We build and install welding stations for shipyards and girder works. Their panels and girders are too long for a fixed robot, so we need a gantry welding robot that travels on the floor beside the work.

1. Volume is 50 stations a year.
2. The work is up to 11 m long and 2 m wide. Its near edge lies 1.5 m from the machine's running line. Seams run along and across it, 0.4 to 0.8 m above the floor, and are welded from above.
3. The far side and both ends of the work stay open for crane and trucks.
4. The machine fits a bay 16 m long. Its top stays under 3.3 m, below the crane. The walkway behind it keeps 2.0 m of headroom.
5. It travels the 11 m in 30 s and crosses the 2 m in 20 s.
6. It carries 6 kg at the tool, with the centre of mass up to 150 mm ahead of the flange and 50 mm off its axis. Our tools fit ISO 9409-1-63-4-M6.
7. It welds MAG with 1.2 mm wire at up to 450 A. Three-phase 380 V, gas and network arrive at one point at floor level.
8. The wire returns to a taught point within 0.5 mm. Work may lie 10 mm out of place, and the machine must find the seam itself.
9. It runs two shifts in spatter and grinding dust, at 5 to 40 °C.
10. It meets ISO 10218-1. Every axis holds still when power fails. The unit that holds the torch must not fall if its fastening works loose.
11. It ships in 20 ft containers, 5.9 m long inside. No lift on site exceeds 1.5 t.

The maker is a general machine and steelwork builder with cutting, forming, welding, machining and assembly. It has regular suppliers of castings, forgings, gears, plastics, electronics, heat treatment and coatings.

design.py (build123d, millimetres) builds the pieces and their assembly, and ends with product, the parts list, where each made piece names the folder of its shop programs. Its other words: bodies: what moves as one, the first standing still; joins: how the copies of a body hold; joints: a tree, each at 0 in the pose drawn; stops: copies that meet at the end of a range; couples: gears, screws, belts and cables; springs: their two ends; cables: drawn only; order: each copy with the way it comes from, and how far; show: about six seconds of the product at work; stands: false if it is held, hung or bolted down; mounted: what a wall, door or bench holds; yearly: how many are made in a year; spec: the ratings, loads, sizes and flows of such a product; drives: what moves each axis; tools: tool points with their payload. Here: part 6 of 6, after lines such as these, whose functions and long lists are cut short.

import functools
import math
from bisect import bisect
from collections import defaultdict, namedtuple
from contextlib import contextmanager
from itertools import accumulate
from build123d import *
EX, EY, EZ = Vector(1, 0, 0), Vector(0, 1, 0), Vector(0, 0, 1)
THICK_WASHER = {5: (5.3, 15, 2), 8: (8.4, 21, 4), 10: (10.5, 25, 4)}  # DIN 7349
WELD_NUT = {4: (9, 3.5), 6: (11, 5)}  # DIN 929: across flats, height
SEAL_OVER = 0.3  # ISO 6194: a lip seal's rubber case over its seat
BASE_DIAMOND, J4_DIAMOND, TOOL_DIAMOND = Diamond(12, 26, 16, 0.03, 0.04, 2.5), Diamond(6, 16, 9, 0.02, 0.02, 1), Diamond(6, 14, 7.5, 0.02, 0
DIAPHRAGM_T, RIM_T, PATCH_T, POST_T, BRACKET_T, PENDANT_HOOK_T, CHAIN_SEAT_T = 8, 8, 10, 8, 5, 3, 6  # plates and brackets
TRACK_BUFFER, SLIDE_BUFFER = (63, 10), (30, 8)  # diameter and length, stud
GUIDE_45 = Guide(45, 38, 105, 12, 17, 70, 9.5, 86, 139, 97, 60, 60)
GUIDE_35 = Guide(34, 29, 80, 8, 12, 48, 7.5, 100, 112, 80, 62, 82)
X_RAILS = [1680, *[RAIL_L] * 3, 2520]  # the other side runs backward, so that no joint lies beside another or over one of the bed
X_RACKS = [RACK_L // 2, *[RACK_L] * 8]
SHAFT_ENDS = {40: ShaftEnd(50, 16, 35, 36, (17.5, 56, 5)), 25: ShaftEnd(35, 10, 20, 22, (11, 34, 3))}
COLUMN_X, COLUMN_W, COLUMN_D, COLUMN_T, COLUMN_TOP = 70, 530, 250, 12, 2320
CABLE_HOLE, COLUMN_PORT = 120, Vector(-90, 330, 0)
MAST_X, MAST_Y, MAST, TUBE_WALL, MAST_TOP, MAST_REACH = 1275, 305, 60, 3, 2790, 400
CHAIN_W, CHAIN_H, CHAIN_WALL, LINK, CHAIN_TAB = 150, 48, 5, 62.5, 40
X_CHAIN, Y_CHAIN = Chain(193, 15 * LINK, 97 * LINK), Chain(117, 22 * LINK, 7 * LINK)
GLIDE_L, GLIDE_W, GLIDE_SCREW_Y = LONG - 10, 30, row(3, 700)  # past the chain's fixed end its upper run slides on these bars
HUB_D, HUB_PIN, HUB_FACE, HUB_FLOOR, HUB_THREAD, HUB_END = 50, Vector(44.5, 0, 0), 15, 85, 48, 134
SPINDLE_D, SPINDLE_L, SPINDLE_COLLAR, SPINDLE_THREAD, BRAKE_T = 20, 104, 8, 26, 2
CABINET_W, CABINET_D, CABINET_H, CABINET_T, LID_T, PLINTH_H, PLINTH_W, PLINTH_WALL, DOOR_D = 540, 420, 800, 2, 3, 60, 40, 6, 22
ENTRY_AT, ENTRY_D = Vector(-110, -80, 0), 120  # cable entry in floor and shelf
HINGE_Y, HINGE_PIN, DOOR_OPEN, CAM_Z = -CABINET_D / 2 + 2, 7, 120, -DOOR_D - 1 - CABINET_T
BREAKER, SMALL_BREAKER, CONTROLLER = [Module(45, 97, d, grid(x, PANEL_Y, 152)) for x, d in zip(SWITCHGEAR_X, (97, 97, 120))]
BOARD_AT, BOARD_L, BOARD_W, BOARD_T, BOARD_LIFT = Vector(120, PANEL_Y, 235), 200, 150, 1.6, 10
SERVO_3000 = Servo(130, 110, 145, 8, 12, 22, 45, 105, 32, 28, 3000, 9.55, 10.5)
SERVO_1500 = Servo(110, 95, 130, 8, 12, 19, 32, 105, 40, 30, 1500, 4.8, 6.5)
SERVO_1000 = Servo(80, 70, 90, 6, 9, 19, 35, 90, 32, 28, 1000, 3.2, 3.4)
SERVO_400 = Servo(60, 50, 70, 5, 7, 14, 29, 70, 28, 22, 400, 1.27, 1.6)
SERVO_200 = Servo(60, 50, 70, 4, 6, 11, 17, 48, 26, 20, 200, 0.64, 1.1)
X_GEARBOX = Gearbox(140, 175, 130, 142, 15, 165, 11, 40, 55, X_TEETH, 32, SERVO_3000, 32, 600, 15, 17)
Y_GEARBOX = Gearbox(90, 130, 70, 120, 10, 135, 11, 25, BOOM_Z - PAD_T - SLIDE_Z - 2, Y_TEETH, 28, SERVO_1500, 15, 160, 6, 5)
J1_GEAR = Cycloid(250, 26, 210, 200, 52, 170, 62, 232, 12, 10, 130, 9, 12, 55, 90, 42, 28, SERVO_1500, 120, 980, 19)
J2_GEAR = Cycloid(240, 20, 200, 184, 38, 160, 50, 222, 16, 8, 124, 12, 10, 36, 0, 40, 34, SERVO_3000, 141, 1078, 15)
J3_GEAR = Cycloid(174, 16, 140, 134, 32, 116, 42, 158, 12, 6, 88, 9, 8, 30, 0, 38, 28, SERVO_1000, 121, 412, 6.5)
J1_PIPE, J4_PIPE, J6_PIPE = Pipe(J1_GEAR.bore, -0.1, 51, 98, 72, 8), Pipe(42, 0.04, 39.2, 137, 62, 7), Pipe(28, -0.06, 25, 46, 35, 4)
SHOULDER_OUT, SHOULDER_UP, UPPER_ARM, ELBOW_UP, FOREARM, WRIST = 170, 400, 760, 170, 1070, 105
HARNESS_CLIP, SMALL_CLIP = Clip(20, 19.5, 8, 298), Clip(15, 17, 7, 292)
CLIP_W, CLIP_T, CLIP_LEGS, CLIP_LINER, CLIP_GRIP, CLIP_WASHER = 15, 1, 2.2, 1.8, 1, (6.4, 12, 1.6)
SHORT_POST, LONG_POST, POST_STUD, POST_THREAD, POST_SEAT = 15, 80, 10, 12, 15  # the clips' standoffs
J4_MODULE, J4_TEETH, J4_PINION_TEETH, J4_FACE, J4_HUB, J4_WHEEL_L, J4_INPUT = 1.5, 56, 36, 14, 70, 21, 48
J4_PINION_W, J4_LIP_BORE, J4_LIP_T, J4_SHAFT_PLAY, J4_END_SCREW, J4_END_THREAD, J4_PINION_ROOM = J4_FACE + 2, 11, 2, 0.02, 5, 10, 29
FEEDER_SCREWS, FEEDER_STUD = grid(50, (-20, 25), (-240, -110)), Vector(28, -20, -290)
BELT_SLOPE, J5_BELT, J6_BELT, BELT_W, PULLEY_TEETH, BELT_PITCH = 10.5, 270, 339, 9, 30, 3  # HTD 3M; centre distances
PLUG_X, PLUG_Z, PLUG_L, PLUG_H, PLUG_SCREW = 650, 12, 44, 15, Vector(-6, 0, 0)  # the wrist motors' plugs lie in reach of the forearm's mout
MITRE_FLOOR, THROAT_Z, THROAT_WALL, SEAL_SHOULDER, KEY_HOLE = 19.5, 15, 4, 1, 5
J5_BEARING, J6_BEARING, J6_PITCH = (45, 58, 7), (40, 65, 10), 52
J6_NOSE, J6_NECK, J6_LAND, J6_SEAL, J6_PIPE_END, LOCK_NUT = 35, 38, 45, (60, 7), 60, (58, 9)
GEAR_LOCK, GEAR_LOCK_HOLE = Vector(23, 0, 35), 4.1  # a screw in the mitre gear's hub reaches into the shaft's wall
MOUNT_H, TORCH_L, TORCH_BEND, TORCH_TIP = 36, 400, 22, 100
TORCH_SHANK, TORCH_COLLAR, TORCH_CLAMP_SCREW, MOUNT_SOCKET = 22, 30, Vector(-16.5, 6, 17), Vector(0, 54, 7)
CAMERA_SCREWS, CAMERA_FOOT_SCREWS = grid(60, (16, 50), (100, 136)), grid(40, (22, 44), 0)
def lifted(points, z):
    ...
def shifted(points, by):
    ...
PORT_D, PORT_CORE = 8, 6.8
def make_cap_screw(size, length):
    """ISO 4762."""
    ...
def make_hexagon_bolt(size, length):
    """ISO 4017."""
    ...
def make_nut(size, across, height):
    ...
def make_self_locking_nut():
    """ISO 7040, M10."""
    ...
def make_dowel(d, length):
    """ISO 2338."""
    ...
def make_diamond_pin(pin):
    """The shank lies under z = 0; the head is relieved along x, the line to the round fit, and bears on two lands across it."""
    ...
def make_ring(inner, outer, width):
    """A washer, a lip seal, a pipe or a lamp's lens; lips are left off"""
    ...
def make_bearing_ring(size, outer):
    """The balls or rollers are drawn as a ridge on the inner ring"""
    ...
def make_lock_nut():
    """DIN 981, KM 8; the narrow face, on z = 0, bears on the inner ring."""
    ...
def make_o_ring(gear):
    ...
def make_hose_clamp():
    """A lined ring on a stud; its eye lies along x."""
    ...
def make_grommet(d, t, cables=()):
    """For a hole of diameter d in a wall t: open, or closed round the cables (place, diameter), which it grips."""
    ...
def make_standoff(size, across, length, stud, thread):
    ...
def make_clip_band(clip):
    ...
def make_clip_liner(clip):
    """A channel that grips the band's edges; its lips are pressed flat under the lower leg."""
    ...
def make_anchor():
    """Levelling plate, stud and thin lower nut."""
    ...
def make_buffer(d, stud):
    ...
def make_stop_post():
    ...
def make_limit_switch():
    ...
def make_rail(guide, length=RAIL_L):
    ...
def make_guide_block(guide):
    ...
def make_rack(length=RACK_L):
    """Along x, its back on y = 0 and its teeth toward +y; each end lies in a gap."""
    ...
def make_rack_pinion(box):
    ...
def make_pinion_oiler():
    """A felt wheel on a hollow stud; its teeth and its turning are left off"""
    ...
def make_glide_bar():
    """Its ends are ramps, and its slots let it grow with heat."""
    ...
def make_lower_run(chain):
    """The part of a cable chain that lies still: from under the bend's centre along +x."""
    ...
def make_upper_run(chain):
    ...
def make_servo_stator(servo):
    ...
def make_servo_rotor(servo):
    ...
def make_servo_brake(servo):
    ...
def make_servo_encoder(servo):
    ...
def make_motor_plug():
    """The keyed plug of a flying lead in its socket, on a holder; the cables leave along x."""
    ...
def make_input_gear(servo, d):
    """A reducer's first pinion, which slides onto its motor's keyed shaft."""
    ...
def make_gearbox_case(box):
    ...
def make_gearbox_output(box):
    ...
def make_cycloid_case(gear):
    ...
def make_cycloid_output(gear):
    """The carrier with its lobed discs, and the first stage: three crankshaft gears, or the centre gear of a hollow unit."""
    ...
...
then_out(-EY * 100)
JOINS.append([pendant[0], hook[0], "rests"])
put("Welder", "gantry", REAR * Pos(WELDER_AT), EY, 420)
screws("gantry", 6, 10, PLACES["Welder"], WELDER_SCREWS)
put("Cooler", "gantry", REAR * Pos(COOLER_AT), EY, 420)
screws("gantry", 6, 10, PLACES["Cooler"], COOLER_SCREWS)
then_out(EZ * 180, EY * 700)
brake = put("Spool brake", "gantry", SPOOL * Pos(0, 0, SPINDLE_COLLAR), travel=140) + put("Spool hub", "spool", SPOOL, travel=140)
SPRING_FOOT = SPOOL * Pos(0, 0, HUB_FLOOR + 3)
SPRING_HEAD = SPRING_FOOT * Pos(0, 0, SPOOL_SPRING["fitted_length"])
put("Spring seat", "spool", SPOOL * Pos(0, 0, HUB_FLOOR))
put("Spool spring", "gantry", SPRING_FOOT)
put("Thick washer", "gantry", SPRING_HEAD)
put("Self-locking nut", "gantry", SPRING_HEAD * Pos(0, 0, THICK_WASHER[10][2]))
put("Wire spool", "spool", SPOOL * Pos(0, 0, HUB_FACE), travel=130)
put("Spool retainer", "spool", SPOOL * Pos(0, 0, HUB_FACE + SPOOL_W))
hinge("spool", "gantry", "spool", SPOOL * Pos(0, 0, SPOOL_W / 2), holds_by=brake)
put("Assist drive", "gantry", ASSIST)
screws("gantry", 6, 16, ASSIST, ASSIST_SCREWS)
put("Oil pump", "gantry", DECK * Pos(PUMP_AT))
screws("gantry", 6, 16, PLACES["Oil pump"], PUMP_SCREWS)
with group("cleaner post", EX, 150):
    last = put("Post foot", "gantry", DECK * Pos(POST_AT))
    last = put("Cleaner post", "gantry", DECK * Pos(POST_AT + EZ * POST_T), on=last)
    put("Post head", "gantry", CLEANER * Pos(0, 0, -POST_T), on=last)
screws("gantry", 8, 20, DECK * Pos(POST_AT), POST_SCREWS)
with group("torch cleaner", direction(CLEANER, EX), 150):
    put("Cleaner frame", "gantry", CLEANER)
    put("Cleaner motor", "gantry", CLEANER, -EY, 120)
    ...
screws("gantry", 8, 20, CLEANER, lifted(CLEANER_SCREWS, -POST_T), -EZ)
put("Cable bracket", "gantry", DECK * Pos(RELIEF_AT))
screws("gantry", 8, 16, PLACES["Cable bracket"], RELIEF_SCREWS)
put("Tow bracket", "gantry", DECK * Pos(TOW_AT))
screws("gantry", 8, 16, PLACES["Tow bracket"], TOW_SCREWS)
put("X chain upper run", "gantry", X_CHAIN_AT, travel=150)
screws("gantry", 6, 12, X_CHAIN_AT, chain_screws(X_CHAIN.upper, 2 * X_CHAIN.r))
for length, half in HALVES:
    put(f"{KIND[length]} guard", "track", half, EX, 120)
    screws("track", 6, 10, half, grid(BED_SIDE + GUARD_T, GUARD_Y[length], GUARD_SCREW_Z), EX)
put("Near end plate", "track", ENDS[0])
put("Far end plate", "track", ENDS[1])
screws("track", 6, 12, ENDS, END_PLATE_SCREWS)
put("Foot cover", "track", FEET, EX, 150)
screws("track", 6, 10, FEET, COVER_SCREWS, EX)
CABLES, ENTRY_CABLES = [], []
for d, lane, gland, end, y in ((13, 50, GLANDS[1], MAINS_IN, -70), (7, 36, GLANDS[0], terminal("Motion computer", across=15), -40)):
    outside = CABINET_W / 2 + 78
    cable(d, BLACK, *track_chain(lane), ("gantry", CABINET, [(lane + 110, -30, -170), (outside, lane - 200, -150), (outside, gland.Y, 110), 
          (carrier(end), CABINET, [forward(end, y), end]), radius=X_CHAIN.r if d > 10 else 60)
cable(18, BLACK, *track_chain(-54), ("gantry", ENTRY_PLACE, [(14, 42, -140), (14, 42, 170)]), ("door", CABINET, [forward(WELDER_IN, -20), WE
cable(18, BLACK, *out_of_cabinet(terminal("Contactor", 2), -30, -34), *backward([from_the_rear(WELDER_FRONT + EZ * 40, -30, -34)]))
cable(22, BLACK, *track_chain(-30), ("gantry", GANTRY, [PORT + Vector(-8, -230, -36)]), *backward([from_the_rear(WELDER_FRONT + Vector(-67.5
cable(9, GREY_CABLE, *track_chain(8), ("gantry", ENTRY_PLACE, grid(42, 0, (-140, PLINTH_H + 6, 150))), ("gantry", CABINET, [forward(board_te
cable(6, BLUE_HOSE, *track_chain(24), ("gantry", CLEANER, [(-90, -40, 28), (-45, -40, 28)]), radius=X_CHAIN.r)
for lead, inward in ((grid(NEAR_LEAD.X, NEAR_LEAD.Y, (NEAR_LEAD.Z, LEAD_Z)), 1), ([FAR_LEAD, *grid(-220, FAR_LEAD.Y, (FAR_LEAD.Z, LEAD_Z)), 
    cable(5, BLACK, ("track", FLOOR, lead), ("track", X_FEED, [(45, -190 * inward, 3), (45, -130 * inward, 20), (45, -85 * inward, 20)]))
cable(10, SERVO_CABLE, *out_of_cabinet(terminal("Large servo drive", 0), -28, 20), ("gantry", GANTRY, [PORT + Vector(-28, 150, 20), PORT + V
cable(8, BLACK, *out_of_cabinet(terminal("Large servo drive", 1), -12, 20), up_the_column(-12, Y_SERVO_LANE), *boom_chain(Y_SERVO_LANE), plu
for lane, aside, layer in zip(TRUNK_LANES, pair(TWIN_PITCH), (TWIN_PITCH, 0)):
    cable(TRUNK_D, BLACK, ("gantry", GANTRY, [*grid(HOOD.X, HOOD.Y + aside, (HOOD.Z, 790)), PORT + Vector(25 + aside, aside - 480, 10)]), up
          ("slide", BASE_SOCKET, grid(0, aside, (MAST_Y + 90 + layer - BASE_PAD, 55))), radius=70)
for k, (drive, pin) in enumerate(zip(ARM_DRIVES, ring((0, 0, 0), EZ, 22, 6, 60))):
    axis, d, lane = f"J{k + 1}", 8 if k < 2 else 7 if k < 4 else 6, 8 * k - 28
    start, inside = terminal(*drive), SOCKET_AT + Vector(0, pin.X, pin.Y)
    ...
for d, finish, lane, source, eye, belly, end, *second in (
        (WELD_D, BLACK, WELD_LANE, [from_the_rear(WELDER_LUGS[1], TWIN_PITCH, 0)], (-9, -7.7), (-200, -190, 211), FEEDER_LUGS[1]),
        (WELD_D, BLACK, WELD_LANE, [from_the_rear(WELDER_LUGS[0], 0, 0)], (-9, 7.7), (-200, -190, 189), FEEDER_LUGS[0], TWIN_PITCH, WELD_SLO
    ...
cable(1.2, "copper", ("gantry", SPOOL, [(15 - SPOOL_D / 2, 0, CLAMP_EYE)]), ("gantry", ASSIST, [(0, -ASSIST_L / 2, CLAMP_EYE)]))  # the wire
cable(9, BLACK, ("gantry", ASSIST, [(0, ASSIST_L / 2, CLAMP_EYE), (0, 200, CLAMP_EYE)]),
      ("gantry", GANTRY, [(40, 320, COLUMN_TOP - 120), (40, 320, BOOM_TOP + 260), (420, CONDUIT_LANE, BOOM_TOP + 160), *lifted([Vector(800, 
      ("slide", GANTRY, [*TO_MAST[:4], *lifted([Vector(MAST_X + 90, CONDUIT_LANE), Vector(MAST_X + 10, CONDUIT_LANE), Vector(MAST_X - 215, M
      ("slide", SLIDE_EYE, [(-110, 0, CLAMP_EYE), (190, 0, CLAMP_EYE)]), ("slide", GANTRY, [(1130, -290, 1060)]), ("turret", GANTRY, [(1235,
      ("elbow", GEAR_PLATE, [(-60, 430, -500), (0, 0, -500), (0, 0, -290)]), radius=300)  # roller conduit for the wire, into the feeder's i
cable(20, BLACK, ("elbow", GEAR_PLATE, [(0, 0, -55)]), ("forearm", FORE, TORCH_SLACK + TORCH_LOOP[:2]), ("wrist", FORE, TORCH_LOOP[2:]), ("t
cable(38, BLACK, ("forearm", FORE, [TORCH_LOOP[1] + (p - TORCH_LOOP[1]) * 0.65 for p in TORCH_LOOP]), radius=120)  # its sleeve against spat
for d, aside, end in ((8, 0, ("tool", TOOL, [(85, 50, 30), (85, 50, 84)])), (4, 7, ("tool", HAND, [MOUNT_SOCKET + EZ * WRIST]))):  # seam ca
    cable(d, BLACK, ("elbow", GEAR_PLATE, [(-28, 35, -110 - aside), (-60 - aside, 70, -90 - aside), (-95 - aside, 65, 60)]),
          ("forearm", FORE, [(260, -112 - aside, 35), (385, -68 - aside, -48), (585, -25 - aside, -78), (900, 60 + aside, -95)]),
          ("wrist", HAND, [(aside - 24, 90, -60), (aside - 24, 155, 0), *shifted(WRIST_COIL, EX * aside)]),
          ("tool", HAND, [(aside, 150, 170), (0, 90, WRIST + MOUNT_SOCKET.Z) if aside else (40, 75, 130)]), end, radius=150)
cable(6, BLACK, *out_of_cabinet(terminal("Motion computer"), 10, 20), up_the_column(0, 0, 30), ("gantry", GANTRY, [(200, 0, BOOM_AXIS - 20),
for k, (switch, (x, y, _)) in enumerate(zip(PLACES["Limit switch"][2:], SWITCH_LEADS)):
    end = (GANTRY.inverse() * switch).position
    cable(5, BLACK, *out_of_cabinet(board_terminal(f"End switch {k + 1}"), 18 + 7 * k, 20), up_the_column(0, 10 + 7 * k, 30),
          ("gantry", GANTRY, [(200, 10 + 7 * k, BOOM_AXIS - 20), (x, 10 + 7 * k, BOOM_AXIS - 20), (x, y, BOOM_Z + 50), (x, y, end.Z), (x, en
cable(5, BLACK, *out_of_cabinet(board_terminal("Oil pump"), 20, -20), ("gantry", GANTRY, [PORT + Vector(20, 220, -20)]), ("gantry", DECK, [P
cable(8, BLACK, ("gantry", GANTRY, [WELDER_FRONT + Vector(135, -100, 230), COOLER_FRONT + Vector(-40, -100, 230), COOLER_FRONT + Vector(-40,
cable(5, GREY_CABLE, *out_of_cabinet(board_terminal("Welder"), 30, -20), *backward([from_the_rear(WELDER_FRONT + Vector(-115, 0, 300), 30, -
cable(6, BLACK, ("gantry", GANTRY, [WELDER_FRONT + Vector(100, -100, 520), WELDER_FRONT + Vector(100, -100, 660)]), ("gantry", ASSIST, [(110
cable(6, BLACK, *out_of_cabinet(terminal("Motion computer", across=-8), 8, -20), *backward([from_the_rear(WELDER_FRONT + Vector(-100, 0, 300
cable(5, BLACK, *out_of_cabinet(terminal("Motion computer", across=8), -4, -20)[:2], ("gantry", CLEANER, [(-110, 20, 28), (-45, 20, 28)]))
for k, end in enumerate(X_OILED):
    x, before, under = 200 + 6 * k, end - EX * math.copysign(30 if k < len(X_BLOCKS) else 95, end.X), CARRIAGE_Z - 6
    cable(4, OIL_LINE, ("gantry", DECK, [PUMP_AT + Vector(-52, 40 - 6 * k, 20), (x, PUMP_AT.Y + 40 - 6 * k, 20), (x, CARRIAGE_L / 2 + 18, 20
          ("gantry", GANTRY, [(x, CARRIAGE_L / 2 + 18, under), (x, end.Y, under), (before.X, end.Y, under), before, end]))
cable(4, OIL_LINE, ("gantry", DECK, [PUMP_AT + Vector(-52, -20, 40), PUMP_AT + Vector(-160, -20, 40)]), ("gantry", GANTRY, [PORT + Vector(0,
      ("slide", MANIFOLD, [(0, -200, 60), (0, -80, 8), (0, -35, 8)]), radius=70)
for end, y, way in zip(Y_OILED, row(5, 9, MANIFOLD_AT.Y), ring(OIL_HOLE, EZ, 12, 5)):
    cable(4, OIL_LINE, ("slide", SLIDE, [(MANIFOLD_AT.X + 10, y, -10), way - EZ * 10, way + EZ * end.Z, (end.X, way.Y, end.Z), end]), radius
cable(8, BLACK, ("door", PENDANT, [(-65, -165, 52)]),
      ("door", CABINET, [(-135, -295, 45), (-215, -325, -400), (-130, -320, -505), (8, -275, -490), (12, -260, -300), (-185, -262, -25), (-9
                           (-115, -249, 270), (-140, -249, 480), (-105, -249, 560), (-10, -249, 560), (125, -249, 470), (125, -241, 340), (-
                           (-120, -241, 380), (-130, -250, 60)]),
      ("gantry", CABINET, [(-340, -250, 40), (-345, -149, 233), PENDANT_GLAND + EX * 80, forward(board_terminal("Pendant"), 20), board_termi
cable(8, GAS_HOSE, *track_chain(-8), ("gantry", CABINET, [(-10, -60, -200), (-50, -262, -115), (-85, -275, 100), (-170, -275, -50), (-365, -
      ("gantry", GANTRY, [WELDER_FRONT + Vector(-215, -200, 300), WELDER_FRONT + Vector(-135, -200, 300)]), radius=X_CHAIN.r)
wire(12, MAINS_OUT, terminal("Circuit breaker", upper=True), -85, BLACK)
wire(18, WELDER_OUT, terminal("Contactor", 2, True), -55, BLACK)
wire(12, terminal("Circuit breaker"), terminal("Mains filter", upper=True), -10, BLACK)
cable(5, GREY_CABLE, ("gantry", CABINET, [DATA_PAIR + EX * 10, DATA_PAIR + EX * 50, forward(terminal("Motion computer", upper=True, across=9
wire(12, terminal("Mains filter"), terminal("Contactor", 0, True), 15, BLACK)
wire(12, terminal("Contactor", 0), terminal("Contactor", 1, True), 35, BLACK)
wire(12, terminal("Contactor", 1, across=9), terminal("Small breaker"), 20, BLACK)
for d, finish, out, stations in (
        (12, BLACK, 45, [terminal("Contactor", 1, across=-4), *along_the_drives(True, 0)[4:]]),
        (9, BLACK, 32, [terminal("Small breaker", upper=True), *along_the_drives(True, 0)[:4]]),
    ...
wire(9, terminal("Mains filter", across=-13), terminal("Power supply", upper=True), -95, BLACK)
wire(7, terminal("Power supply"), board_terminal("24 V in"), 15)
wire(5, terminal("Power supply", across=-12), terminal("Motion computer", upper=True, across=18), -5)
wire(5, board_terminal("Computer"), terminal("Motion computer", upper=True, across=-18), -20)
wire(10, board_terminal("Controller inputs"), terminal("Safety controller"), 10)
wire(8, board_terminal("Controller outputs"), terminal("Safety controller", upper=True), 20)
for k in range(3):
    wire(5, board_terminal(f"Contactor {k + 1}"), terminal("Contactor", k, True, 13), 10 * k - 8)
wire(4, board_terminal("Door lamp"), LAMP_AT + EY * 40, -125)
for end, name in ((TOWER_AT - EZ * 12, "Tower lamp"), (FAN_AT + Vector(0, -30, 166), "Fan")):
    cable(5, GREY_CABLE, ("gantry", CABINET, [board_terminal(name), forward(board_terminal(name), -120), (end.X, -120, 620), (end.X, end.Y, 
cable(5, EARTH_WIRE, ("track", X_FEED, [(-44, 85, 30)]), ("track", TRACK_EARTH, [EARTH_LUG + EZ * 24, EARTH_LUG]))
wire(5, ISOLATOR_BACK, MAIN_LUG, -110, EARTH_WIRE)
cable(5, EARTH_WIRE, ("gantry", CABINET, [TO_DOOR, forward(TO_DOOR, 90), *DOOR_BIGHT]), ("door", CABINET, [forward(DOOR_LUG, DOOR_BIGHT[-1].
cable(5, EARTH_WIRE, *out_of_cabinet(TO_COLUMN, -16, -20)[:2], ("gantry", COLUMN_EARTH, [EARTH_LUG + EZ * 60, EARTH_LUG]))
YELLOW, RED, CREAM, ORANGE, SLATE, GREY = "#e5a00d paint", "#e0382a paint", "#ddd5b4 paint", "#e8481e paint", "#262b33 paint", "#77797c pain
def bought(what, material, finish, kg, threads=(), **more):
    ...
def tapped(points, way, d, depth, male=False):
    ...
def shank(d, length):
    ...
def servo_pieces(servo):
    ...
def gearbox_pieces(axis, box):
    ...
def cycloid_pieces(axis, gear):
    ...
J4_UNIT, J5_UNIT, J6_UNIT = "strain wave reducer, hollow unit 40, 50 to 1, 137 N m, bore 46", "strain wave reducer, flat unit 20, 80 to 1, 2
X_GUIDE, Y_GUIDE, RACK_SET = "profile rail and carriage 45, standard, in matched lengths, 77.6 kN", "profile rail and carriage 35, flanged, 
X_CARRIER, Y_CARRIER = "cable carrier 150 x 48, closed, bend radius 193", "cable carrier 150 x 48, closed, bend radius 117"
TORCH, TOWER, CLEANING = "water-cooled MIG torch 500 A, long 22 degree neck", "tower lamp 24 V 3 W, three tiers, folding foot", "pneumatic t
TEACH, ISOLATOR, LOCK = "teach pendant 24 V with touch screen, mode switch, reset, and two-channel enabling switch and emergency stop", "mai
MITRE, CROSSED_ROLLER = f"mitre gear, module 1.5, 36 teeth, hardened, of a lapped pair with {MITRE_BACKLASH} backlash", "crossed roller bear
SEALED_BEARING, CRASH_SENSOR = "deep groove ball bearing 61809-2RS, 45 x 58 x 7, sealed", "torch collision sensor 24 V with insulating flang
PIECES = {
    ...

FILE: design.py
    "Rack": bought(RACK_SET, "steel C45", "blackened steel", 9.7),
    "Half rack": bought(RACK_SET, "steel C45", "blackened steel", 4.85),
    "Rack pinion": bought(RACK_SET, "case-hardened steel", "ground steel", 0.65),
    "Large rack pinion": bought(RACK_SET, "case-hardened steel", "ground steel", 1.35),
    "Pinion oiler": bought("felt lubricating wheel 50 on a hollow stud M8", "brass and wool", "dark grey plastic", 0.06, shank(8, 12)),
    "Oil manifold": bought("oil distributor with five metered outlets", "brass", "brass", 0.15),
    "Glide bar": bought(f"glide bar for a cable carrier's trough, {GLIDE_W} x {CHAIN_H} x {GLIDE_L}", "HDPE", "black plastic", 2.5),
    "X chain lower run": bought(X_CARRIER, "PA6-GF30", "black plastic", 14.6),
    "X chain upper run": bought(X_CARRIER, "PA6-GF30", "black plastic", 3.65),
    "Y chain lower run": bought(Y_CARRIER, "PA6-GF30", "black plastic", 1.3),
    "Y chain upper run": bought(Y_CARRIER, "PA6-GF30", "black plastic", 4.1),
    **{name: piece for servo in (SERVO_3000, SERVO_1500, SERVO_1000, SERVO_400, SERVO_200) for name, piece in servo_pieces(servo).items()},
    **gearbox_pieces("X", X_GEARBOX), **gearbox_pieces("Y", Y_GEARBOX),
    **cycloid_pieces("J1", J1_GEAR), **cycloid_pieces("J2", J2_GEAR), **cycloid_pieces("J3", J3_GEAR),
    "J4 reducer case": bought(J4_UNIT, "alloy steel", ORANGE, 5.24),
    "J4 reducer output": bought(J4_UNIT, "bearing steel", "bright steel", 1.54, tapped(lifted(HOLLOW_OUTPUT_SCREWS, HOLLOW_OUTZ), EZ, HOLLOW_OM, 1.5 * HOLLOW_OM)),
    "J4 reducer input": bought(J4_UNIT, "alloy steel", "bright steel", 0.66, tapped(lifted(HOLLOW_INPUT_SCREWS, -J4_INPUT), -EZ, 4, 4.5)),
    "J5 reducer case": bought(J5_UNIT, "alloy steel", "grey steel", 0.3),
    "J5 reducer output": bought(J5_UNIT, "bearing steel", "bright steel", 0.12, tapped(lifted(FLAT_OUTPUT_SCREWS, FLAT_OUT), -EZ, 4, 9)),
    "J5 reducer input": bought(J5_UNIT, "alloy steel", "bright steel", 0.06),
    "J6 reducer case": bought(J6_UNIT, "alloy steel", "grey steel", 0.3),
    "J6 reducer output": bought(J6_UNIT, "bearing steel", "bright steel", 0.12, tapped(lifted(FLAT_OUTPUT_SCREWS, FLAT_OUT), -EZ, 4, 9)),
    "J6 reducer input": bought(J6_UNIT, "alloy steel", "bright steel", 0.06),
    "Pulley": bought("timing pulley HTD 3M, 30 teeth, 9 mm belt, bore 11 with keyway, no hub", "aluminium", "aluminium", 0.017),
    **{f"{axis} belt": bought(f"timing belt HTD 3M, 9 wide, endless, {2 * centres + PULLEY_TEETH * BELT_PITCH} long", "rubber", "black rubber", 0.014, flexible=True) for axis, centres in (("J5", J5_BELT), ("J6", J6_BELT))},
    "Mitre pinion": bought(MITRE + ", flanged, bore 14", "alloy steel", "blackened steel", 0.17),
    "Mitre gear": bought(MITRE + ", bore 35", "alloy steel", "blackened steel", 0.11, tapped([GEAR_LOCK], EX, 4, 5.5)),
    "J5 bearing outer": bought(SEALED_BEARING, "bearing steel", "ground steel", 0.023),
    "J5 bearing inner": bought(SEALED_BEARING, "bearing steel", "ground steel", 0.017),
    "J6 bearing outer": bought(CROSSED_ROLLER, "bearing steel", "ground steel", 0.0927),
    "J6 bearing inner": bought(CROSSED_ROLLER, "bearing steel", "ground steel", 0.0673),
    "Lock nut": bought("lock nut KM 8, M40 x 1.5", "steel", "blackened steel", 0.085, tapped([(0, 0, 0)], -EZ, J6_BEARING[0], LOCK_NUT[1])),
    "Lip seal": bought("shaft seal 45 x 60 x 7", "rubber NBR", "black rubber", 0.012),
    **{name: bought(f"end bush for a cable pipe of {pipe.d}", "PTFE", "black plastic", kg) for name, pipe, kg in (("J4 bush", J4_PIPE, 0.013), ("Cable bush", J6_PIPE, 0.003))},
    **{f"{axis} seal": bought(f"shaft seal {pipe.d} x {pipe.seal} x {pipe.width}", "rubber NBR", "black rubber", kg) for axis, pipe, kg in (("J1", J1_PIPE, 0.02), ("J4", J4_PIPE, 0.016), ("J6", J6_PIPE, 0.003))},
    "Stop post": bought("stop pin M16, hardened, with a polyurethane sleeve 20 x 29", "steel and polyurethane", "black plastic", 0.08, shank(16, 22)),
    "Entry grommet": bought("split grommet with cord grip for fifteen cables, for a hole of 120", "rubber EPDM", "black rubber", 0.09),
    "Port grommet": bought("open cable grommet for a hole of 120", "rubber EPDM", "black rubber", 0.028),
    "Hose grommet": bought("open cable grommet for a hole of 48", "rubber EPDM", "black rubber", 0.008),
    "Hose clamp": bought("lined cable clamp 44 on a stud M6", "steel", "black paint", 0.12, shank(6, 6)),
    **{f"{name} {part}": bought(f"rubber-lined fixing clip DIN 3016, {clip.d} x {CLIP_W}, with its M6 hole {clip.screw} from the axis", material, finish, kg, **more)
       for name, clip, band, liner in (("Harness clip", HARNESS_CLIP, 0.0131, 0.0028), ("Small clip", SMALL_CLIP, 0.0112, 0.0021))
       for part, material, finish, kg, more in (("band", "zinc steel", "zinc steel", band, {}), ("liner", "rubber", "black rubber", liner, {"flexible": True}))},
    **{f"Standoff M6x{length}": bought(f"male-female hexagon standoff M6 x {length} + {POST_STUD}, 10 across flats, steel", "steel", "zinc steel", kg, shank(6, POST_STUD) + tapped([EZ * length], EZ, 6, POST_THREAD))
       for length, kg in ((SHORT_POST, 0.0098), (LONG_POST, 0.054))},
    "Washer M6": {"bought": "ISO7089 M6"},
    "Spool brake": bought("friction washer 20.5 x 50 x 2", "phenolic laminate", "#5a4030 plastic", 0.005),
    "Spool hub": bought("hub for wire spools to ISO 544, with drive pin", "PA6-GF30", "black plastic", 0.25, tapped([EZ * HUB_END], EZ, HUB_THREAD, 25, True)),
    "Spool retainer": bought("hand nut M48 x 3 of a spool hub", "PA6-GF30", "black plastic", 0.055, tapped([(0, 0, 0)], -EZ, HUB_THREAD, 14)),
    "Spring seat": {"bought": "ISO7089 M20"},
    "Self-locking nut": {"bought": "ISO7040 M10"},
    "Assist drive": bought("wire assist drive 42 V 40 W, torque controlled", "aluminium", "black paint", 1.8),
    "Shim": bought("shim ring DIN 988, 35 x 45 x 0.5", "steel", "bright steel", 0.002),
    "Torch mount": bought(CRASH_SENSOR, "aluminium", "black anodised aluminium", 0.55, tapped(lifted(CAMERA_FOOT_SCREWS, MOUNT_H), EZ, 5, 9)),
    "Torch clamp": bought(CRASH_SENSOR, "aluminium", "black anodised aluminium", 0.14, tapped([(TORCH_CLAMP_SCREW.X, -0.75, TORCH_CLAMP_SCREW.Z)], EY, 5, 12)),
    "Torch": bought(TORCH, "brass", "stainless steel", 1.3),
    "Gas nozzle": bought(TORCH, "copper", "dark steel", 0.1),
    "Seam camera": bought("laser seam camera 24 V 8 W", "aluminium", "#b5162c paint", 0.8),
    "Wire feeder": bought("four-roll robot wire feeder 42 V 90 W", "aluminium", "black paint", 5.5, tapped(FEEDER_SCREWS, EX, 6, 12)),
    "Welder": bought("MIG/MAG inverter 500 A, 3 x 380 V, with circuit breaker, enable input and gas valve", "steel", SLATE, 45),
    "Cooler": bought("torch water cooler 380 V 260 W", "steel", "black paint", 12),
    "Wire spool": bought("spool of 1.2 mm welding wire", "steel", "black plastic", 12),
    "Oil pump": bought("central lubrication pump 24 V 20 W, 1 litre", "aluminium", "black paint", 2.5),
    "Supply box": bought("junction box for mains, network, air and gas, with earth and work studs, IP65", "aluminium", GREY, 1.8),
    "Scanner": bought("3D overview scanner 24 V 60 W", "aluminium", "#c9ccd2 paint", 3.5, tapped(shifted(SCANNER_BOLTS, -EY * MAST), EY, 6, 14)),
    "Cleaner frame": bought(CLEANING + "body", "aluminium", "#1c4690 paint", 4.5, tapped(CLEANER_SCREWS, -EZ, 8, 16) + tapped(shifted(CUTTER_SCREWS, -EY * 10), EY, 6, 14)),
    "Cleaner motor": bought(CLEANING + "reamer motor", "aluminium", "#d5d8de paint", 2.6, tapped(shifted(REAMER_SCREWS, -EY * 25), EY, 6, 14)),
    "Cleaner clamp": bought(CLEANING + "nozzle clamp", "aluminium", "aluminium", 1.8, tapped(shifted(CLAMP_SCREWS, -EY * 25), EY, 6, 14)),
    "Wire cutter": bought(CLEANING + "cutter", "aluminium", "#9a9da2 paint", 2.8),
    "Large servo drive": bought("servo drive 3 x 380 V, to 3 kW, 28 A peak, with safe torque off", "aluminium", "dark grey plastic", 2.6),
    "Small servo drive": bought("servo drive 3 x 380 V, to 1 kW, 11 A peak, with safe torque off and its own braking resistor", "aluminium", "dark grey plastic", 1.2),
    "Motion computer": bought("motion computer 24 V 40 W with EtherCAT and I/O", "aluminium", "aluminium", 1.4),
    "Power supply": bought("power supply 3 x 380 V to 24 V 20 A, with input fuses and current limit", "aluminium", "aluminium", 1.1),
    "Braking resistor": bought("braking resistor 50 ohm in an aluminium case, with thermal cut-out", "aluminium", "aluminium", 0.6),
    "Mains filter": bought("mains filter 3 x 400 V 30 A", "steel", "zinc steel", 1.2),
    "Contactor": bought("contactor 3 x 400 V 50 A, coil 24 V, with mirror contact", "PA6-GF30", "light grey plastic", 0.55),
    "Circuit breaker": bought("circuit breaker 3 x 400 V 25 A, with screw lugs", "PA6-GF30", "light grey plastic", 0.36),
    "Small breaker": bought("circuit breaker 3 x 400 V 10 A, with screw lugs", "PA6-GF30", "light grey plastic", 0.36),
    "Safety controller": bought("safety controller 24 V 5 W, PL e, category 4: 20 inputs, test pulses, four safe outputs of 2 A, monitored reset and feedback loop", "PC", "#e8c21a plastic", 0.25),
    "Door gasket": bought("self-adhesive foam gasket 14 x 6, closed cells, joined to a frame", "foam", "black rubber", 0.03),
    "Motor plug": bought("keyed M15 plug and socket for power, brake and encoder, on a holder", "zinc", "black plastic", 0.03, tapped([PLUG_SCREW], -EZ, 4, 6)),
    "Earth stud": bought("earth weld stud M6 with ring lug, toothed washer and nut", "steel", "zinc steel", 0.012),
    "Filter mat": bought("filter mat G3, 180 x 120 x 8, with a self-adhesive rim", "polyester felt", "white plastic", 0.008),
    "Standoff": bought("hexagon standoff M3 x 10, male and female", "brass", "brass", 0.002, shank(3, 6) + tapped([(0, 0, BOARD_LIFT)], EZ, 3, 7)),
    "Panel nut": bought("panel nut M22 x 1.5", "brass", "nickel", 0.008, tapped([(0, 0, 4)], EZ, 22, 4)),
    "Door lamp": bought("signal lamp 22 mm, LED, 24 V, green", "PC", "#58d6a0 plastic", 0.02, shank(22, 40)),
    "Isolator handle": bought(ISOLATOR + ", front", "PA6-GF30", "#e8b90f plastic", 0.04, shank(22, 14)),
    "Isolator knob": bought(ISOLATOR + ", front", "PA6-GF30", "black plastic", 0.015),
    "Isolator": bought(ISOLATOR + ", contact block", "PA6-GF30", "dark grey plastic", 0.2, tapped([(0, 0, 14)], EZ, 22, 14)),
    "Door lock": bought(LOCK, "zinc", "chrome", 0.045, shank(22, DOOR_D)),
    "Lock spindle": bought(LOCK, "zinc", "chrome", 0.035, tapped([(0, 0, CAM_Z - 2.8)], -EZ, 6, 11.8)),
    "Lock cam": bought("cam 40 x 3 for a square of 8", "steel", "zinc steel", 0.03),
    **{name: bought("cabinet hinge 36 x 44, screwed on, opens 120 degrees", "zinc", "black paint", 0.04) for name in ("Hinge leaf", "Hinge wing")},
    "Gland": bought("brass cable gland M22 x 1.5", "brass", "nickel", 0.06, shank(22, 10)),
    "Connector": bought("heavy-duty connector, keyed, with hood", "aluminium", "#a9acb0 paint", 0.25),
    "Lifting eye": bought("eye bolt DIN 580 M8", "steel", "zinc steel", 0.05, shank(8, 13)),
    "Roof fan": bought("roof fan 24 V 20 W with hood", "aluminium", "#3a3d42 paint", 1.6),
    "Tower lamp": bought(TOWER, "ABS", "white plastic", 0.2, shank(22, 12)),
    **{f"Tower lamp {name}": bought(TOWER, "PC", f"{colour} plastic", 0.03) for name, colour in (("green", "#3fe0a0"), ("amber", "#f08a24"), ("red", "#c8202a"))},
    "Pendant": bought(TEACH, "PC-ABS", "dark grey plastic", 1.1),
    "Pendant screen": bought(TEACH, "glass", "#8fb4f0 plastic", 0.08),
    "Stop button": bought(TEACH, "PC", "#d0203a plastic", 0.02),
}


def copies(name, piece):
    return [place * piece for place in PLACES[name]]


if __name__ == "__main__":
    assembly = Compound(children=[
        *copies("Short beam", make_short_beam()),  # Short beam
        *copies("Cross beam", make_cross_beam()),  # Cross beam
        *copies("Foot plate", make_foot_plate()),  # Foot plate
        *copies("Foot gusset", make_foot_gusset()),  # Foot gusset

        *copies("Anchor", make_anchor()),  # Anchor
        *copies("Nut M20", make_nut(20, 30, 18)),  # Nut M20
        *copies("Lifting hook", make_lifting_hook()),  # Lifting hook
        *copies("Short rail seat", make_short_rail_seat()),  # Short rail seat
        *copies("Joint plate", make_joint_plate()),  # Joint plate
        *copies("Short deck", make_short_deck()),  # Short deck
        *copies("Short trough", make_short_trough()),  # Short trough
        *copies("Track stop", make_track_stop()),  # Track stop
        *copies("Long beam", make_long_beam()),  # Long beam
        *copies("Long rail seat", make_long_rail_seat()),  # Long rail seat
        *copies("Long deck", make_long_deck()),  # Long deck
        *copies("Long trough", make_long_trough()),  # Long trough
        *copies("Inner stop", make_inner_stop()),  # Inner stop
        *copies("Feed trough", make_feed_trough()),  # Feed trough
        *copies("Weld nut M6", make_nut(6, *WELD_NUT[6])),  # Weld nut M6
        *copies("Earth stud", make_earth_stud()),  # Earth stud
        *copies("Splice plate", make_splice_plate()),  # Splice plate
        *copies("X rail 2520", make_rail(GUIDE_45, X_RAILS[-1])),  # X rail 2520
        *copies("X rail", make_rail(GUIDE_45)),  # X rail
        *copies("X block", make_guide_block(GUIDE_45)),  # X block
        *copies("X rail 1680", make_rail(GUIDE_45, X_RAILS[0])),  # X rail 1680
        *copies("Half rack", make_rack(X_RACKS[0])),  # Half rack
        *copies("Rack", make_rack()),  # Rack
        *copies("Track buffer", make_buffer(*TRACK_BUFFER)),  # Track buffer
        *copies("Limit switch", make_limit_switch()),  # Limit switch
        *copies("Glide bar", make_glide_bar()),  # Glide bar
        *copies("X chain lower run", make_lower_run(X_CHAIN)),  # X chain lower run
        *copies("Supply box", make_supply_box()),  # Supply box
        *copies("Riser", make_riser()),  # Riser
        *copies("Carriage plate", make_carriage_plate()),  # Carriage plate
        *copies("Drive spacer", make_drive_spacer()),  # Drive spacer
        *copies("Drive plate", make_drive_plate()),  # Drive plate
        *copies("Thick washer", make_ring(*THICK_WASHER[10])),  # Thick washer
        *copies("Pinion oiler", make_pinion_oiler()),  # Pinion oiler
        *copies("Stop dog", make_stop_dog()),  # Stop dog
        *copies("X gearbox case", make_gearbox_case(X_GEARBOX)),  # X gearbox case
        *copies("X gearbox output", make_gearbox_output(X_GEARBOX)),  # X gearbox output
        *copies("Large rack pinion", make_rack_pinion(X_GEARBOX)),  # Large rack pinion
        *copies("X pinion washer", make_ring(*SHAFT_ENDS[X_GEARBOX.shaft].washer)),  # X pinion washer
        *copies("Servo 3000 W stator", make_servo_stator(SERVO_3000)),  # Servo 3000 W stator
        *copies("Servo 3000 W rotor", make_servo_rotor(SERVO_3000)),  # Servo 3000 W rotor
        *copies("Servo 3000 W brake", make_servo_brake(SERVO_3000)),  # Servo 3000 W brake
        *copies("Servo 3000 W encoder", make_servo_encoder(SERVO_3000)),  # Servo 3000 W encoder
        *copies("X input gear", make_input_gear(X_GEARBOX.servo, X_GEARBOX.sun)),  # X input gear
        *copies("Set screw", make_set_screw(4, 5)),  # Set screw
        *copies("Column sole", make_column_sole()),  # Column sole
        *copies("Column face", make_column_face()),  # Column face
        *copies("Column diaphragm", make_column_diaphragm()),  # Column diaphragm
        *copies("Column side", make_column_side()),  # Column side
        *copies("Head rim", make_head_rim()),  # Head rim
        *copies("Head cheek", make_head_cheek()),  # Head cheek
        *copies("Head flange", make_head_flange()),  # Head flange
        *copies("Foot rib", make_foot_rib()),  # Foot rib
        *copies("Head rib", make_head_rib()),  # Head rib
        *copies("Shelf rib", make_shelf_rib()),  # Shelf rib
        *copies("Cabinet shelf", make_cabinet_shelf()),  # Cabinet shelf
        *copies("Rear rib", make_rear_rib()),  # Rear rib
        *copies("Rear shelf", make_rear_shelf()),  # Rear shelf
        *copies("Spool spindle", make_spool_spindle()),  # Spool spindle
        *copies("Port grommet", make_grommet(CABLE_HOLE, COLUMN_T)),  # Port grommet
        *copies("Boom floor", make_boom_floor()),  # Boom floor
        *copies("Boom diaphragm", make_boom_diaphragm()),  # Boom diaphragm
        *copies("Boom web", make_boom_web()),  # Boom web
        *copies("Boom roof", make_boom_roof()),  # Boom roof
        *copies("Boom cap", make_boom_cap()),  # Boom cap
        *copies("Ballast side", make_ballast_side()),  # Ballast side
        *copies("Boom rib", make_boom_rib()),  # Boom rib
        *copies("Tail stay", make_tail_stay()),  # Tail stay
        *copies("Ballast lid", make_ballast_lid()),  # Ballast lid
        *copies("Ballast weight", make_ballast_weight()),  # Ballast weight
        *copies("Ballast end", make_ballast_end()),  # Ballast end
        *copies("Rail pad", make_rail_pad()),  # Rail pad
        *copies("Rack pad", make_rack_pad()),  # Rack pad
        *copies("Slide stop", make_slide_stop()),  # Slide stop
        *copies("Y rail", make_rail(GUIDE_35)),  # Y rail
        *copies("Y block", make_guide_block(GUIDE_35)),  # Y block
        *copies("Slide buffer", make_buffer(*SLIDE_BUFFER)),  # Slide buffer
        *copies("Slide plate", make_slide_plate()),  # Slide plate
        *copies("Catch plate", make_catch_plate()),  # Catch plate
        *copies("Y gearbox case", make_gearbox_case(Y_GEARBOX)),  # Y gearbox case
        *copies("Y gearbox output", make_gearbox_output(Y_GEARBOX)),  # Y gearbox output
        *copies("Rack pinion", make_rack_pinion(Y_GEARBOX)),  # Rack pinion
        *copies("Y pinion washer", make_ring(*SHAFT_ENDS[Y_GEARBOX.shaft].washer)),  # Y pinion washer
        *copies("Servo 1500 W stator", make_servo_stator(SERVO_1500)),  # Servo 1500 W stator
        *copies("Servo 1500 W rotor", make_servo_rotor(SERVO_1500)),  # Servo 1500 W rotor
        *copies("Servo 1500 W brake", make_servo_brake(SERVO_1500)),  # Servo 1500 W brake
        *copies("Servo 1500 W encoder", make_servo_encoder(SERVO_1500)),  # Servo 1500 W encoder
        *copies("Y input gear", make_input_gear(Y_GEARBOX.servo, Y_GEARBOX.sun)),  # Y input gear
        *copies("Small thick washer", make_ring(*THICK_WASHER[8])),  # Small thick washer
        *copies("Oil manifold", make_oil_manifold()),  # Oil manifold
        *copies("Hose clamp", make_hose_clamp()),  # Hose clamp
        *copies("Turret", make_turret()),  # Turret
        *copies("J1 seal", make_pipe_seal(J1_PIPE)),  # J1 seal
        *copies("Grease plug", make_set_screw(PORT_D, 8)),  # Grease plug
        *copies("Standoff M6x80", make_standoff(6, 10, LONG_POST, POST_STUD, POST_THREAD)),  # Standoff M6x80
        *copies("Harness clip band", make_clip_band(HARNESS_CLIP)),  # Harness clip band
        *copies("Harness clip liner", make_clip_liner(HARNESS_CLIP)),  # Harness clip liner
        *copies("Washer M6", make_ring(*CLIP_WASHER)),  # Washer M6
        *copies("Standoff M6x15", make_standoff(6, 10, SHORT_POST, POST_STUD, POST_THREAD)),  # Standoff M6x15
        *copies("Small clip band", make_clip_band(SMALL_CLIP)),  # Small clip band
        *copies("Small clip liner", make_clip_liner(SMALL_CLIP)),  # Small clip liner
        *copies("J1 reducer case", make_cycloid_case(J1_GEAR)),  # J1 reducer case
        *copies("J1 reducer output", make_cycloid_output(J1_GEAR)),  # J1 reducer output
        *copies("J1 pipe", make_j1_pipe()),  # J1 pipe
        *copies("J1 O-ring", make_o_ring(J1_GEAR)),  # J1 O-ring
        *copies("J1 input gear", make_input_gear(J1_GEAR.servo, J1_GEAR.sleeve)),  # J1 input gear
        *copies("Arm base", make_arm_base()),  # Arm base
        *copies("Stop post", make_stop_post()),  # Stop post
        *copies("Connector", make_connector()),  # Connector
        *copies("J2 reducer case", make_cycloid_case(J2_GEAR)),  # J2 reducer case
        *copies("J2 reducer output", make_cycloid_output(J2_GEAR)),  # J2 reducer output
        *copies("J2 O-ring", make_o_ring(J2_GEAR)),  # J2 O-ring
        *copies("J2 input gear", make_input_gear(J2_GEAR.servo, J2_GEAR.sleeve)),  # J2 input gear
        *copies("Upper arm", make_upper_arm()),  # Upper arm
        *copies("Elbow", make_elbow()),  # Elbow
        *copies("J3 reducer case", make_cycloid_case(J3_GEAR)),  # J3 reducer case
        *copies("J3 reducer output", make_cycloid_output(J3_GEAR)),  # J3 reducer output
        *copies("J3 O-ring", make_o_ring(J3_GEAR)),  # J3 O-ring
        *copies("Servo 1000 W stator", make_servo_stator(SERVO_1000)),  # Servo 1000 W stator
        *copies("Servo 1000 W rotor", make_servo_rotor(SERVO_1000)),  # Servo 1000 W rotor
        *copies("Servo 1000 W brake", make_servo_brake(SERVO_1000)),  # Servo 1000 W brake
        *copies("Servo 1000 W encoder", make_servo_encoder(SERVO_1000)),  # Servo 1000 W encoder
        *copies("J3 input gear", make_input_gear(J3_GEAR.servo, J3_GEAR.sleeve)),  # J3 input gear
        *copies("J4 reducer case", make_hollow_housing()),  # J4 reducer case
        *copies("J4 reducer output", make_hollow_output()),  # J4 reducer output
        *copies("J4 reducer input", make_hollow_input_shaft()),  # J4 reducer input
        *copies("J4 wheel", make_j4_wheel()),  # J4 wheel
        *copies("Gear plate", make_gear_plate()),  # Gear plate
        *copies("J4 pipe", make_j4_pipe()),  # J4 pipe
        *copies("Servo 400 W stator", make_servo_stator(SERVO_400)),  # Servo 400 W stator
        *copies("Servo 400 W rotor", make_servo_rotor(SERVO_400)),  # Servo 400 W rotor
        *copies("Servo 400 W brake", make_servo_brake(SERVO_400)),  # Servo 400 W brake
        *copies("Servo 400 W encoder", make_servo_encoder(SERVO_400)),  # Servo 400 W encoder
        *copies("J4 pinion", make_j4_pinion()),  # J4 pinion
        *copies("Shaft end washer", make_ring(*THICK_WASHER[J4_END_SCREW])),  # Shaft end washer
        *copies("Motor cover", make_motor_cover()),  # Motor cover
        *copies("Forearm disc", make_forearm_disc()),  # Forearm disc
        *copies("J4 seal", make_pipe_seal(J4_PIPE)),  # J4 seal
        *copies("Centring ring", make_centring_ring()),  # Centring ring
        *copies("J4 bush", make_pipe_bush(J4_PIPE)),  # J4 bush
        *copies("Forearm", make_forearm()),  # Forearm
        *copies("Motor plug", make_motor_plug()),  # Motor plug
        *copies("Wrist housing", make_wrist_housing()),  # Wrist housing
        *copies("J6 seal", make_pipe_seal(J6_PIPE)),  # J6 seal
        *copies("J5 reducer case", make_flat_case()),  # J5 reducer case
        *copies("J5 reducer output", make_flat_output()),  # J5 reducer output
        *copies("J5 reducer input", make_flat_input()),  # J5 reducer input
        *copies("Access plug", make_set_screw(KEY_HOLE, 5)),  # Access plug
        *copies("Hollow shaft", make_hollow_shaft()),  # Hollow shaft
        *copies("Wrist cap", make_wrist_cap()),  # Wrist cap
        *copies("Lip seal", make_ring(J6_LAND, J6_SEAL[0] + SEAL_OVER, J6_SEAL[1])),  # Lip seal
        *copies("J6 bearing outer", make_bearing_ring(J6_BEARING, outer=True)),  # J6 bearing outer
        *copies("J6 bearing inner", make_bearing_ring(J6_BEARING, outer=False)),  # J6 bearing inner
        *copies("Lock nut", make_lock_nut()),  # Lock nut
        *copies("Shim", make_ring(J6_NOSE + 0.2, 45, 0.5)),  # Shim
        *copies("Mitre gear", make_mitre_gear()),  # Mitre gear
        *copies("Locking screw", make_set_screw(4, 8)),  # Locking screw
        *copies("J6 pipe", make_j6_pipe()),  # J6 pipe
        *copies("Cable bush", make_inner_bush(J6_PIPE)),  # Cable bush
        *copies("J6 reducer case", make_flat_case()),  # J6 reducer case
        *copies("J6 reducer output", make_flat_output()),  # J6 reducer output
        *copies("J6 reducer input", make_flat_input()),  # J6 reducer input
        *copies("Mitre pinion", make_mitre_pinion()),  # Mitre pinion
        *copies("J5 bearing outer", make_bearing_ring(J5_BEARING, outer=True)),  # J5 bearing outer
        *copies("J5 bearing inner", make_bearing_ring(J5_BEARING, outer=False)),  # J5 bearing inner
        *copies("Servo 200 W stator", make_servo_stator(SERVO_200)),  # Servo 200 W stator
        *copies("Servo 200 W rotor", make_servo_rotor(SERVO_200)),  # Servo 200 W rotor
        *copies("Servo 200 W brake", make_servo_brake(SERVO_200)),  # Servo 200 W brake
        *copies("Servo 200 W encoder", make_servo_encoder(SERVO_200)),  # Servo 200 W encoder
        *copies("Motor plate", make_motor_plate()),  # Motor plate
        *copies("Pulley", make_pulley()),  # Pulley
        *copies("J5 belt", make_belt(J5_BELT)),  # J5 belt
        *copies("Right belt cover", make_right_belt_cover()),  # Right belt cover
        *copies("J6 belt", make_belt(J6_BELT)),  # J6 belt
        *copies("Left belt cover", make_left_belt_cover()),  # Left belt cover
        *copies("Catch lug", make_catch_lug()),  # Catch lug
        *copies("Catch post", make_catch_post()),  # Catch post
        *copies("Hose bracket", make_hose_bracket()),  # Hose bracket
        *copies("Hose grommet", make_grommet(HOSE_EYE_D, BRACKET_T)),  # Hose grommet
        *copies("Feeder bracket", make_feeder_bracket()),  # Feeder bracket
        *copies("Wire feeder", make_wire_feeder()),  # Wire feeder
        *copies("Torch mount", make_torch_mount()),  # Torch mount
        *copies("Torch clamp", make_torch_clamp()),  # Torch clamp
        *copies("Torch", make_torch()),  # Torch
        *copies("Gas nozzle", make_gas_nozzle()),  # Gas nozzle
        *copies("Camera bracket", make_camera_bracket()),  # Camera bracket
        *copies("Seam camera", make_seam_camera()),  # Seam camera
        *copies("Boom skirt", make_boom_skirt()),  # Boom skirt
        *copies("Chain tray", make_chain_tray()),  # Chain tray
        *copies("Y chain lower run", make_lower_run(Y_CHAIN)),  # Y chain lower run
        *copies("Mast foot", make_mast_foot()),  # Mast foot
        *copies("Mast", make_mast()),  # Mast
        *copies("Mast arm", make_mast_arm()),  # Mast arm
        *copies("Chain seat", make_chain_seat()),  # Chain seat
        *copies("Y chain upper run", make_upper_run(Y_CHAIN)),  # Y chain upper run
        *copies("Chain lid", make_chain_lid()),  # Chain lid
        *copies("Scanner foot", make_scanner_foot()),  # Scanner foot
        *copies("Scanner arm", make_scanner_arm()),  # Scanner arm
        *copies("Scanner cap", make_scanner_cap()),  # Scanner cap
        *copies("Scanner", make_scanner()),  # Scanner
        *copies("Cabinet floor", make_cabinet_floor()),  # Cabinet floor
        *copies("Plinth front", make_plinth_front()),  # Plinth front
        *copies("Plinth side", make_plinth_side()),  # Plinth side
        *copies("Cabinet shell", make_cabinet_shell()),  # Cabinet shell
        *copies("Weld nut M4", make_nut(4, *WELD_NUT[4])),  # Weld nut M4
        *copies("Mounting panel", make_mounting_panel()),  # Mounting panel
        *copies("Cabinet roof", make_cabinet_roof()),  # Cabinet roof
        *copies("Cabinet sill", make_cabinet_sill()),  # Cabinet sill
        *copies("Filter mat", make_filter_mat()),  # Filter mat

        *copies("Entry grommet", make_grommet(ENTRY_D, LID_T, ENTRY_CABLES)),  # Entry grommet
        *copies("Lifting eye", make_lifting_eye()),  # Lifting eye
        *copies("Nut M8", make_nut(8, 13, 6.8)),  # Nut M8
        *copies("Large servo drive", make_module(MODULES["Large servo drive"])),  # Large servo drive
        *copies("Small servo drive", make_module(MODULES["Small servo drive"])),  # Small servo drive
        *copies("Motion computer", make_module(MODULES["Motion computer"])),  # Motion computer
        *copies("Power supply", make_module(MODULES["Power supply"])),  # Power supply
        *copies("Braking resistor", make_module(MODULES["Braking resistor"])),  # Braking resistor
        *copies("Mains filter", make_module(MODULES["Mains filter"])),  # Mains filter
        *copies("Contactor", make_module(MODULES["Contactor"])),  # Contactor
        *copies("Circuit breaker", make_module(MODULES["Circuit breaker"])),  # Circuit breaker
        *copies("Small breaker", make_module(SMALL_BREAKER)),  # Small breaker
        *copies("Safety controller", make_module(CONTROLLER)),  # Safety controller
        *copies("Standoff", make_standoff(3, 5.5, BOARD_LIFT, 6, 7)),  # Standoff
        *copies("Safety board", make_safety_board()),  # Safety board
        *copies("Roof fan", make_roof_fan()),  # Roof fan
        *copies("Tower lamp", make_tower_base()),  # Tower lamp
        *copies("Tower lamp green", make_ring(24, TOWER_D, TOWER_TIER)),  # Tower lamp green
        *copies("Tower lamp amber", make_ring(24, TOWER_D, TOWER_TIER)),  # Tower lamp amber
        *copies("Tower lamp red", make_ring(24, TOWER_D, TOWER_TIER)),  # Tower lamp red
        *copies("Panel nut", make_nut(22, 27, 4)),  # Panel nut
        *copies("Gland", make_gland()),  # Gland
        *copies("Cabinet door", make_cabinet_door()),  # Cabinet door
        *copies("Door gasket", make_door_gasket()),  # Door gasket
        *copies("Door lock", make_door_lock()),  # Door lock
        *copies("Lock spindle", make_lock_spindle()),  # Lock spindle
        *copies("Lock cam", make_lock_cam()),  # Lock cam
        *copies("Door lamp", make_door_lamp()),  # Door lamp
        *copies("Isolator handle", make_isolator_handle()),  # Isolator handle
        *copies("Isolator knob", make_isolator_knob()),  # Isolator knob
        *copies("Isolator", make_isolator()),  # Isolator
        *copies("Pendant hook", make_pendant_hook()),  # Pendant hook
        *copies("Hinge leaf", make_hinge_leaf()),  # Hinge leaf
        *copies("Hinge wing", make_hinge_wing()),  # Hinge wing
        *copies("Pendant", make_pendant()),  # Pendant
        *copies("Pendant screen", make_pendant_screen()),  # Pendant screen
        *copies("Stop button", make_stop_button()),  # Stop button
        *copies("Welder", make_welder()),  # Welder
        *copies("Cooler", make_cooler()),  # Cooler
        *copies("Spool brake", make_ring(SPINDLE_D + 0.5, HUB_D, BRAKE_T)),  # Spool brake
        *copies("Spool hub", make_spool_hub()),  # Spool hub
        *copies("Spring seat", make_ring(21, 37, 3)),  # Spring seat
        *copies("Spool spring", make_spool_spring()),  # Spool spring
        *copies("Self-locking nut", make_self_locking_nut()),  # Self-locking nut
        *copies("Wire spool", make_wire_spool()),  # Wire spool
        *copies("Spool retainer", make_spool_retainer()),  # Spool retainer
        *copies("Assist drive", make_assist_drive()),  # Assist drive
        *copies("Oil pump", make_oil_pump()),  # Oil pump
        *copies("Post foot", make_post_foot()),  # Post foot
        *copies("Cleaner post", make_cleaner_post()),  # Cleaner post
        *copies("Post head", make_post_head()),  # Post head
        *copies("Cleaner frame", make_cleaner_frame()),  # Cleaner frame
        *copies("Cleaner motor", make_cleaner_motor()),  # Cleaner motor
        *copies("Cleaner clamp", make_cleaner_clamp()),  # Cleaner clamp
        *copies("Wire cutter", make_wire_cutter()),  # Wire cutter
        *copies("Cable bracket", make_cable_bracket()),  # Cable bracket
        *copies("Tow bracket", make_tow_bracket()),  # Tow bracket
        *copies("X chain upper run", make_upper_run(X_CHAIN)),  # X chain upper run
        *copies("Short guard", make_short_guard()),  # Short guard
        *copies("Long guard", make_long_guard()),  # Long guard
        *copies("Near end plate", make_near_end_plate()),  # Near end plate
        *copies("Far end plate", make_far_end_plate()),  # Far end plate
        *copies("Foot cover", make_foot_cover()),  # Foot cover
        *copies("Diamond pin 6x14", make_diamond_pin(TOOL_DIAMOND)),  # Diamond pin 6x14
        *copies("Diamond pin 6x16", make_diamond_pin(J4_DIAMOND)),  # Diamond pin 6x16
        *copies("Diamond pin 12x26", make_diamond_pin(BASE_DIAMOND)),  # Diamond pin 12x26
        *copies("Dowel 4x10", make_dowel(4, 10)),  # Dowel 4x10
        *copies("Dowel 6x18", make_dowel(6, 18)),  # Dowel 6x18
        *copies("Dowel 12x28", make_dowel(12, 28)),  # Dowel 12x28
        *copies("Dowel 16x28", make_dowel(16, 28)),  # Dowel 16x28
        *copies("Dowel 16x50", make_dowel(16, 50)),  # Dowel 16x50
        *copies("Screw M3x6", make_cap_screw(3, 6)),  # Screw M3x6
        *copies("Screw M3x12", make_cap_screw(3, 12)),  # Screw M3x12
        *copies("Screw M4x8", make_cap_screw(4, 8)),  # Screw M4x8
        *copies("Screw M4x10", make_cap_screw(4, 10)),  # Screw M4x10
        *copies("Screw M4x12", make_cap_screw(4, 12)),  # Screw M4x12
        *copies("Screw M4x16", make_cap_screw(4, 16)),  # Screw M4x16
        *copies("Screw M4x20", make_cap_screw(4, 20)),  # Screw M4x20
        *copies("Screw M4x25", make_cap_screw(4, 25)),  # Screw M4x25
        *copies("Screw M4x50", make_cap_screw(4, 50)),  # Screw M4x50
        *copies("Screw M5x10", make_cap_screw(5, 10)),  # Screw M5x10
        *copies("Screw M5x12", make_cap_screw(5, 12)),  # Screw M5x12
        *copies("Screw M5x16", make_cap_screw(5, 16)),  # Screw M5x16
        *copies("Screw M6x8", make_cap_screw(6, 8)),  # Screw M6x8
        *copies("Screw M6x10", make_cap_screw(6, 10)),  # Screw M6x10
        *copies("Screw M6x12", make_cap_screw(6, 12)),  # Screw M6x12
        *copies("Screw M6x16", make_cap_screw(6, 16)),  # Screw M6x16
        *copies("Screw M6x20", make_cap_screw(6, 20)),  # Screw M6x20
        *copies("Screw M6x25", make_cap_screw(6, 25)),  # Screw M6x25
        *copies("Screw M6x30", make_cap_screw(6, 30)),  # Screw M6x30
        *copies("Screw M6x35", make_cap_screw(6, 35)),  # Screw M6x35
        *copies("Screw M8x12", make_cap_screw(8, 12)),  # Screw M8x12
        *copies("Screw M8x16", make_cap_screw(8, 16)),  # Screw M8x16
        *copies("Screw M8x20", make_cap_screw(8, 20)),  # Screw M8x20
        *copies("Screw M8x25", make_cap_screw(8, 25)),  # Screw M8x25
        *copies("Screw M8x30", make_cap_screw(8, 30)),  # Screw M8x30
        *copies("Screw M10x20", make_cap_screw(10, 20)),  # Screw M10x20
        *copies("Screw M10x25", make_cap_screw(10, 25)),  # Screw M10x25
        *copies("Screw M10x30", make_cap_screw(10, 30)),  # Screw M10x30
        *copies("Screw M10x35", make_cap_screw(10, 35)),  # Screw M10x35
        *copies("Screw M10x70", make_cap_screw(10, 70)),  # Screw M10x70
        *copies("Screw M10x100", make_cap_screw(10, 100)),  # Screw M10x100
        *copies("Screw M12x35", make_cap_screw(12, 35)),  # Screw M12x35
        *copies("Screw M12x40", make_cap_screw(12, 40)),  # Screw M12x40
        *copies("Screw M16x40", make_cap_screw(16, 40)),  # Screw M16x40
        *copies("Bolt M10x20", make_hexagon_bolt(10, 20)),  # Bolt M10x20
        *copies("Bolt M16x35", make_hexagon_bolt(16, 35)),  # Bolt M16x35
        *copies("Bolt M20x50", make_hexagon_bolt(20, 50)),  # Bolt M20x50
        *copies("Bolt M20x65", make_hexagon_bolt(20, 65)),  # Bolt M20x65
    ])

product = {
    "name": "Cantilever gantry welding robot",
    "yearly": 50,
    "pieces": PIECES,
    "bodies": dict(BODIES),
    "joins": JOINS,  # weld: MAG fillets, but spot, projection and stud welds for panel, nuts and studs; snap: a grommet's rubber lip
    "joints": JOINTS,
    "stops": [{"joint": "door", "at": DOOR_OPEN, "between": ["Hinge wing-2", "Hinge leaf-2"]}],
    "springs": [{"copy": "Spool spring-1", "from": ["spool", numbers(SPRING_FOOT.position)], "to": ["gantry", numbers(SPRING_HEAD.position)]}],
    "couples": COUPLES,
    "drives": DRIVES,

    "tools": [{"on": "Hollow shaft-1", "at": numbers((HAND * Pos(0, 0, WRIST)).position), "payload_kg": 6}],
    # Supply rails; the six poles of the main switch cut both mains
    #   3 x 380 V 25 A with earth: supply box, track chain (5 x 4 mm2), main switch, breaker 25 A, filter, contactors 1 and 2 in series;
    #     from there 4 x 4 mm2 to the large drives (16 A), and breaker 10 A and 4 x 1.5 mm2 to the small ones (3 A)
    #   3 x 380 V 40 A with earth, fused in the hall: supply box, track chain (4 x 10 mm2), main switch, contactor 3, welder, and from it the cooler
    #   Welding, to 39 V 500 A: welder plus, boom chain (2 x 50 mm2 of one length, in parallel), feeder, water-cooled torch cable; the return (120 mm2) runs from the work stud of the supply box through the track chain
    #   42 V 4 A from the welder: assist drive and feeder
    #   540 V DC link: from one large drive to the next, and to the braking resistor; the small drives have their own
    #   24 V 20 A: power supply behind the filter; motion computer, the control of all eight drives, and the safety board (8 A) with controller, coils, lamps, fan, pump and brakes
    # Each motor has one hybrid cable for its phases, earth, 24 V brake and absolute encoder, from its own drive, which switches the brake
    #   X 3 kW 21 A peak: large drive 1, through the column's ports;  Y 1.5 kW 11 A: large drive 2, through the boom chain
    #   J1 1.5 kW 11 A, J2 3 kW 21 A: large drives 3, 4;  J3 1 kW 8 A, J4 400 W 4 A, J5 and J6 200 W 2 A: small drives 1 to 4
    #   J1, J3, J5 and J2, J4, J6 run as two screened trunks from the cabinet's socket to the base's, then singly through the J1 bore, the upper arm and the J4 bore; J5 and J6 plug in at the forearm's mouth
    # All that lies in the two chains is chain cable and hose in PUR, rated for a moving bend of 7.5 diameters; the six in the arm are robot cables, rated for a twist of +-360 degrees a metre
    # Stop circuit to ISO 10218-1, category 3; every lead ends on the safety board, which passes it to the safety controller
    #   In two channels with their own test pulses: the pendant's stop button and enabling switch; the cell's stop buttons and its gate or light curtain (socket on the supply box, track chain)
    #   In one: mode switch, the resets of pendant and cell, both X and both Y end switches, the torch's crash sensor (dress pack, by way of the feeder)
    #   Outputs 1 and 2 each hold one contactor, one channel of safe torque off in all drives, and one of the guided relays K1 and K2, which in series feed all brakes and the welder's enable
    #   Output 3 holds the welder's contactor and drops at an emergency stop. A stop stays until it is reset, and resets only if each contactor and guided relay that it dropped has closed its mirror contact
    # Network, scanner, seam camera, feeder, welder, cleaner and the pendant's screen: computer
    # Earth: studs on track, panel, door and column; slide and arm by their motors' earth cores
    "cables": CABLES,
    "order": STEPS[0],
    "show": [{"move": {"X": 400, "Y": 170, "J1": -35, "J6": -110}, "seconds": 1.2}, {"move": {"J2": 30, "J3": -40, "J4": 25, "J5": 10}, "seconds": 0.9},
             {"move": {"X": 1000}, "seconds": 1.3, "steady": True}, {"move": {"J4": -20, "J5": 30, "J6": 115}, "seconds": 0.7},
             {"move": {"Y": 340}, "seconds": 1.2, "steady": True}, {"move": dict.fromkeys(RATINGS, 0), "seconds": 1.5}],
    "stands": False,
    "mounted": ANCHORS,  # bonded into the hall's floor
    "spec": {"grams": 6300000, "volts": 380},
}
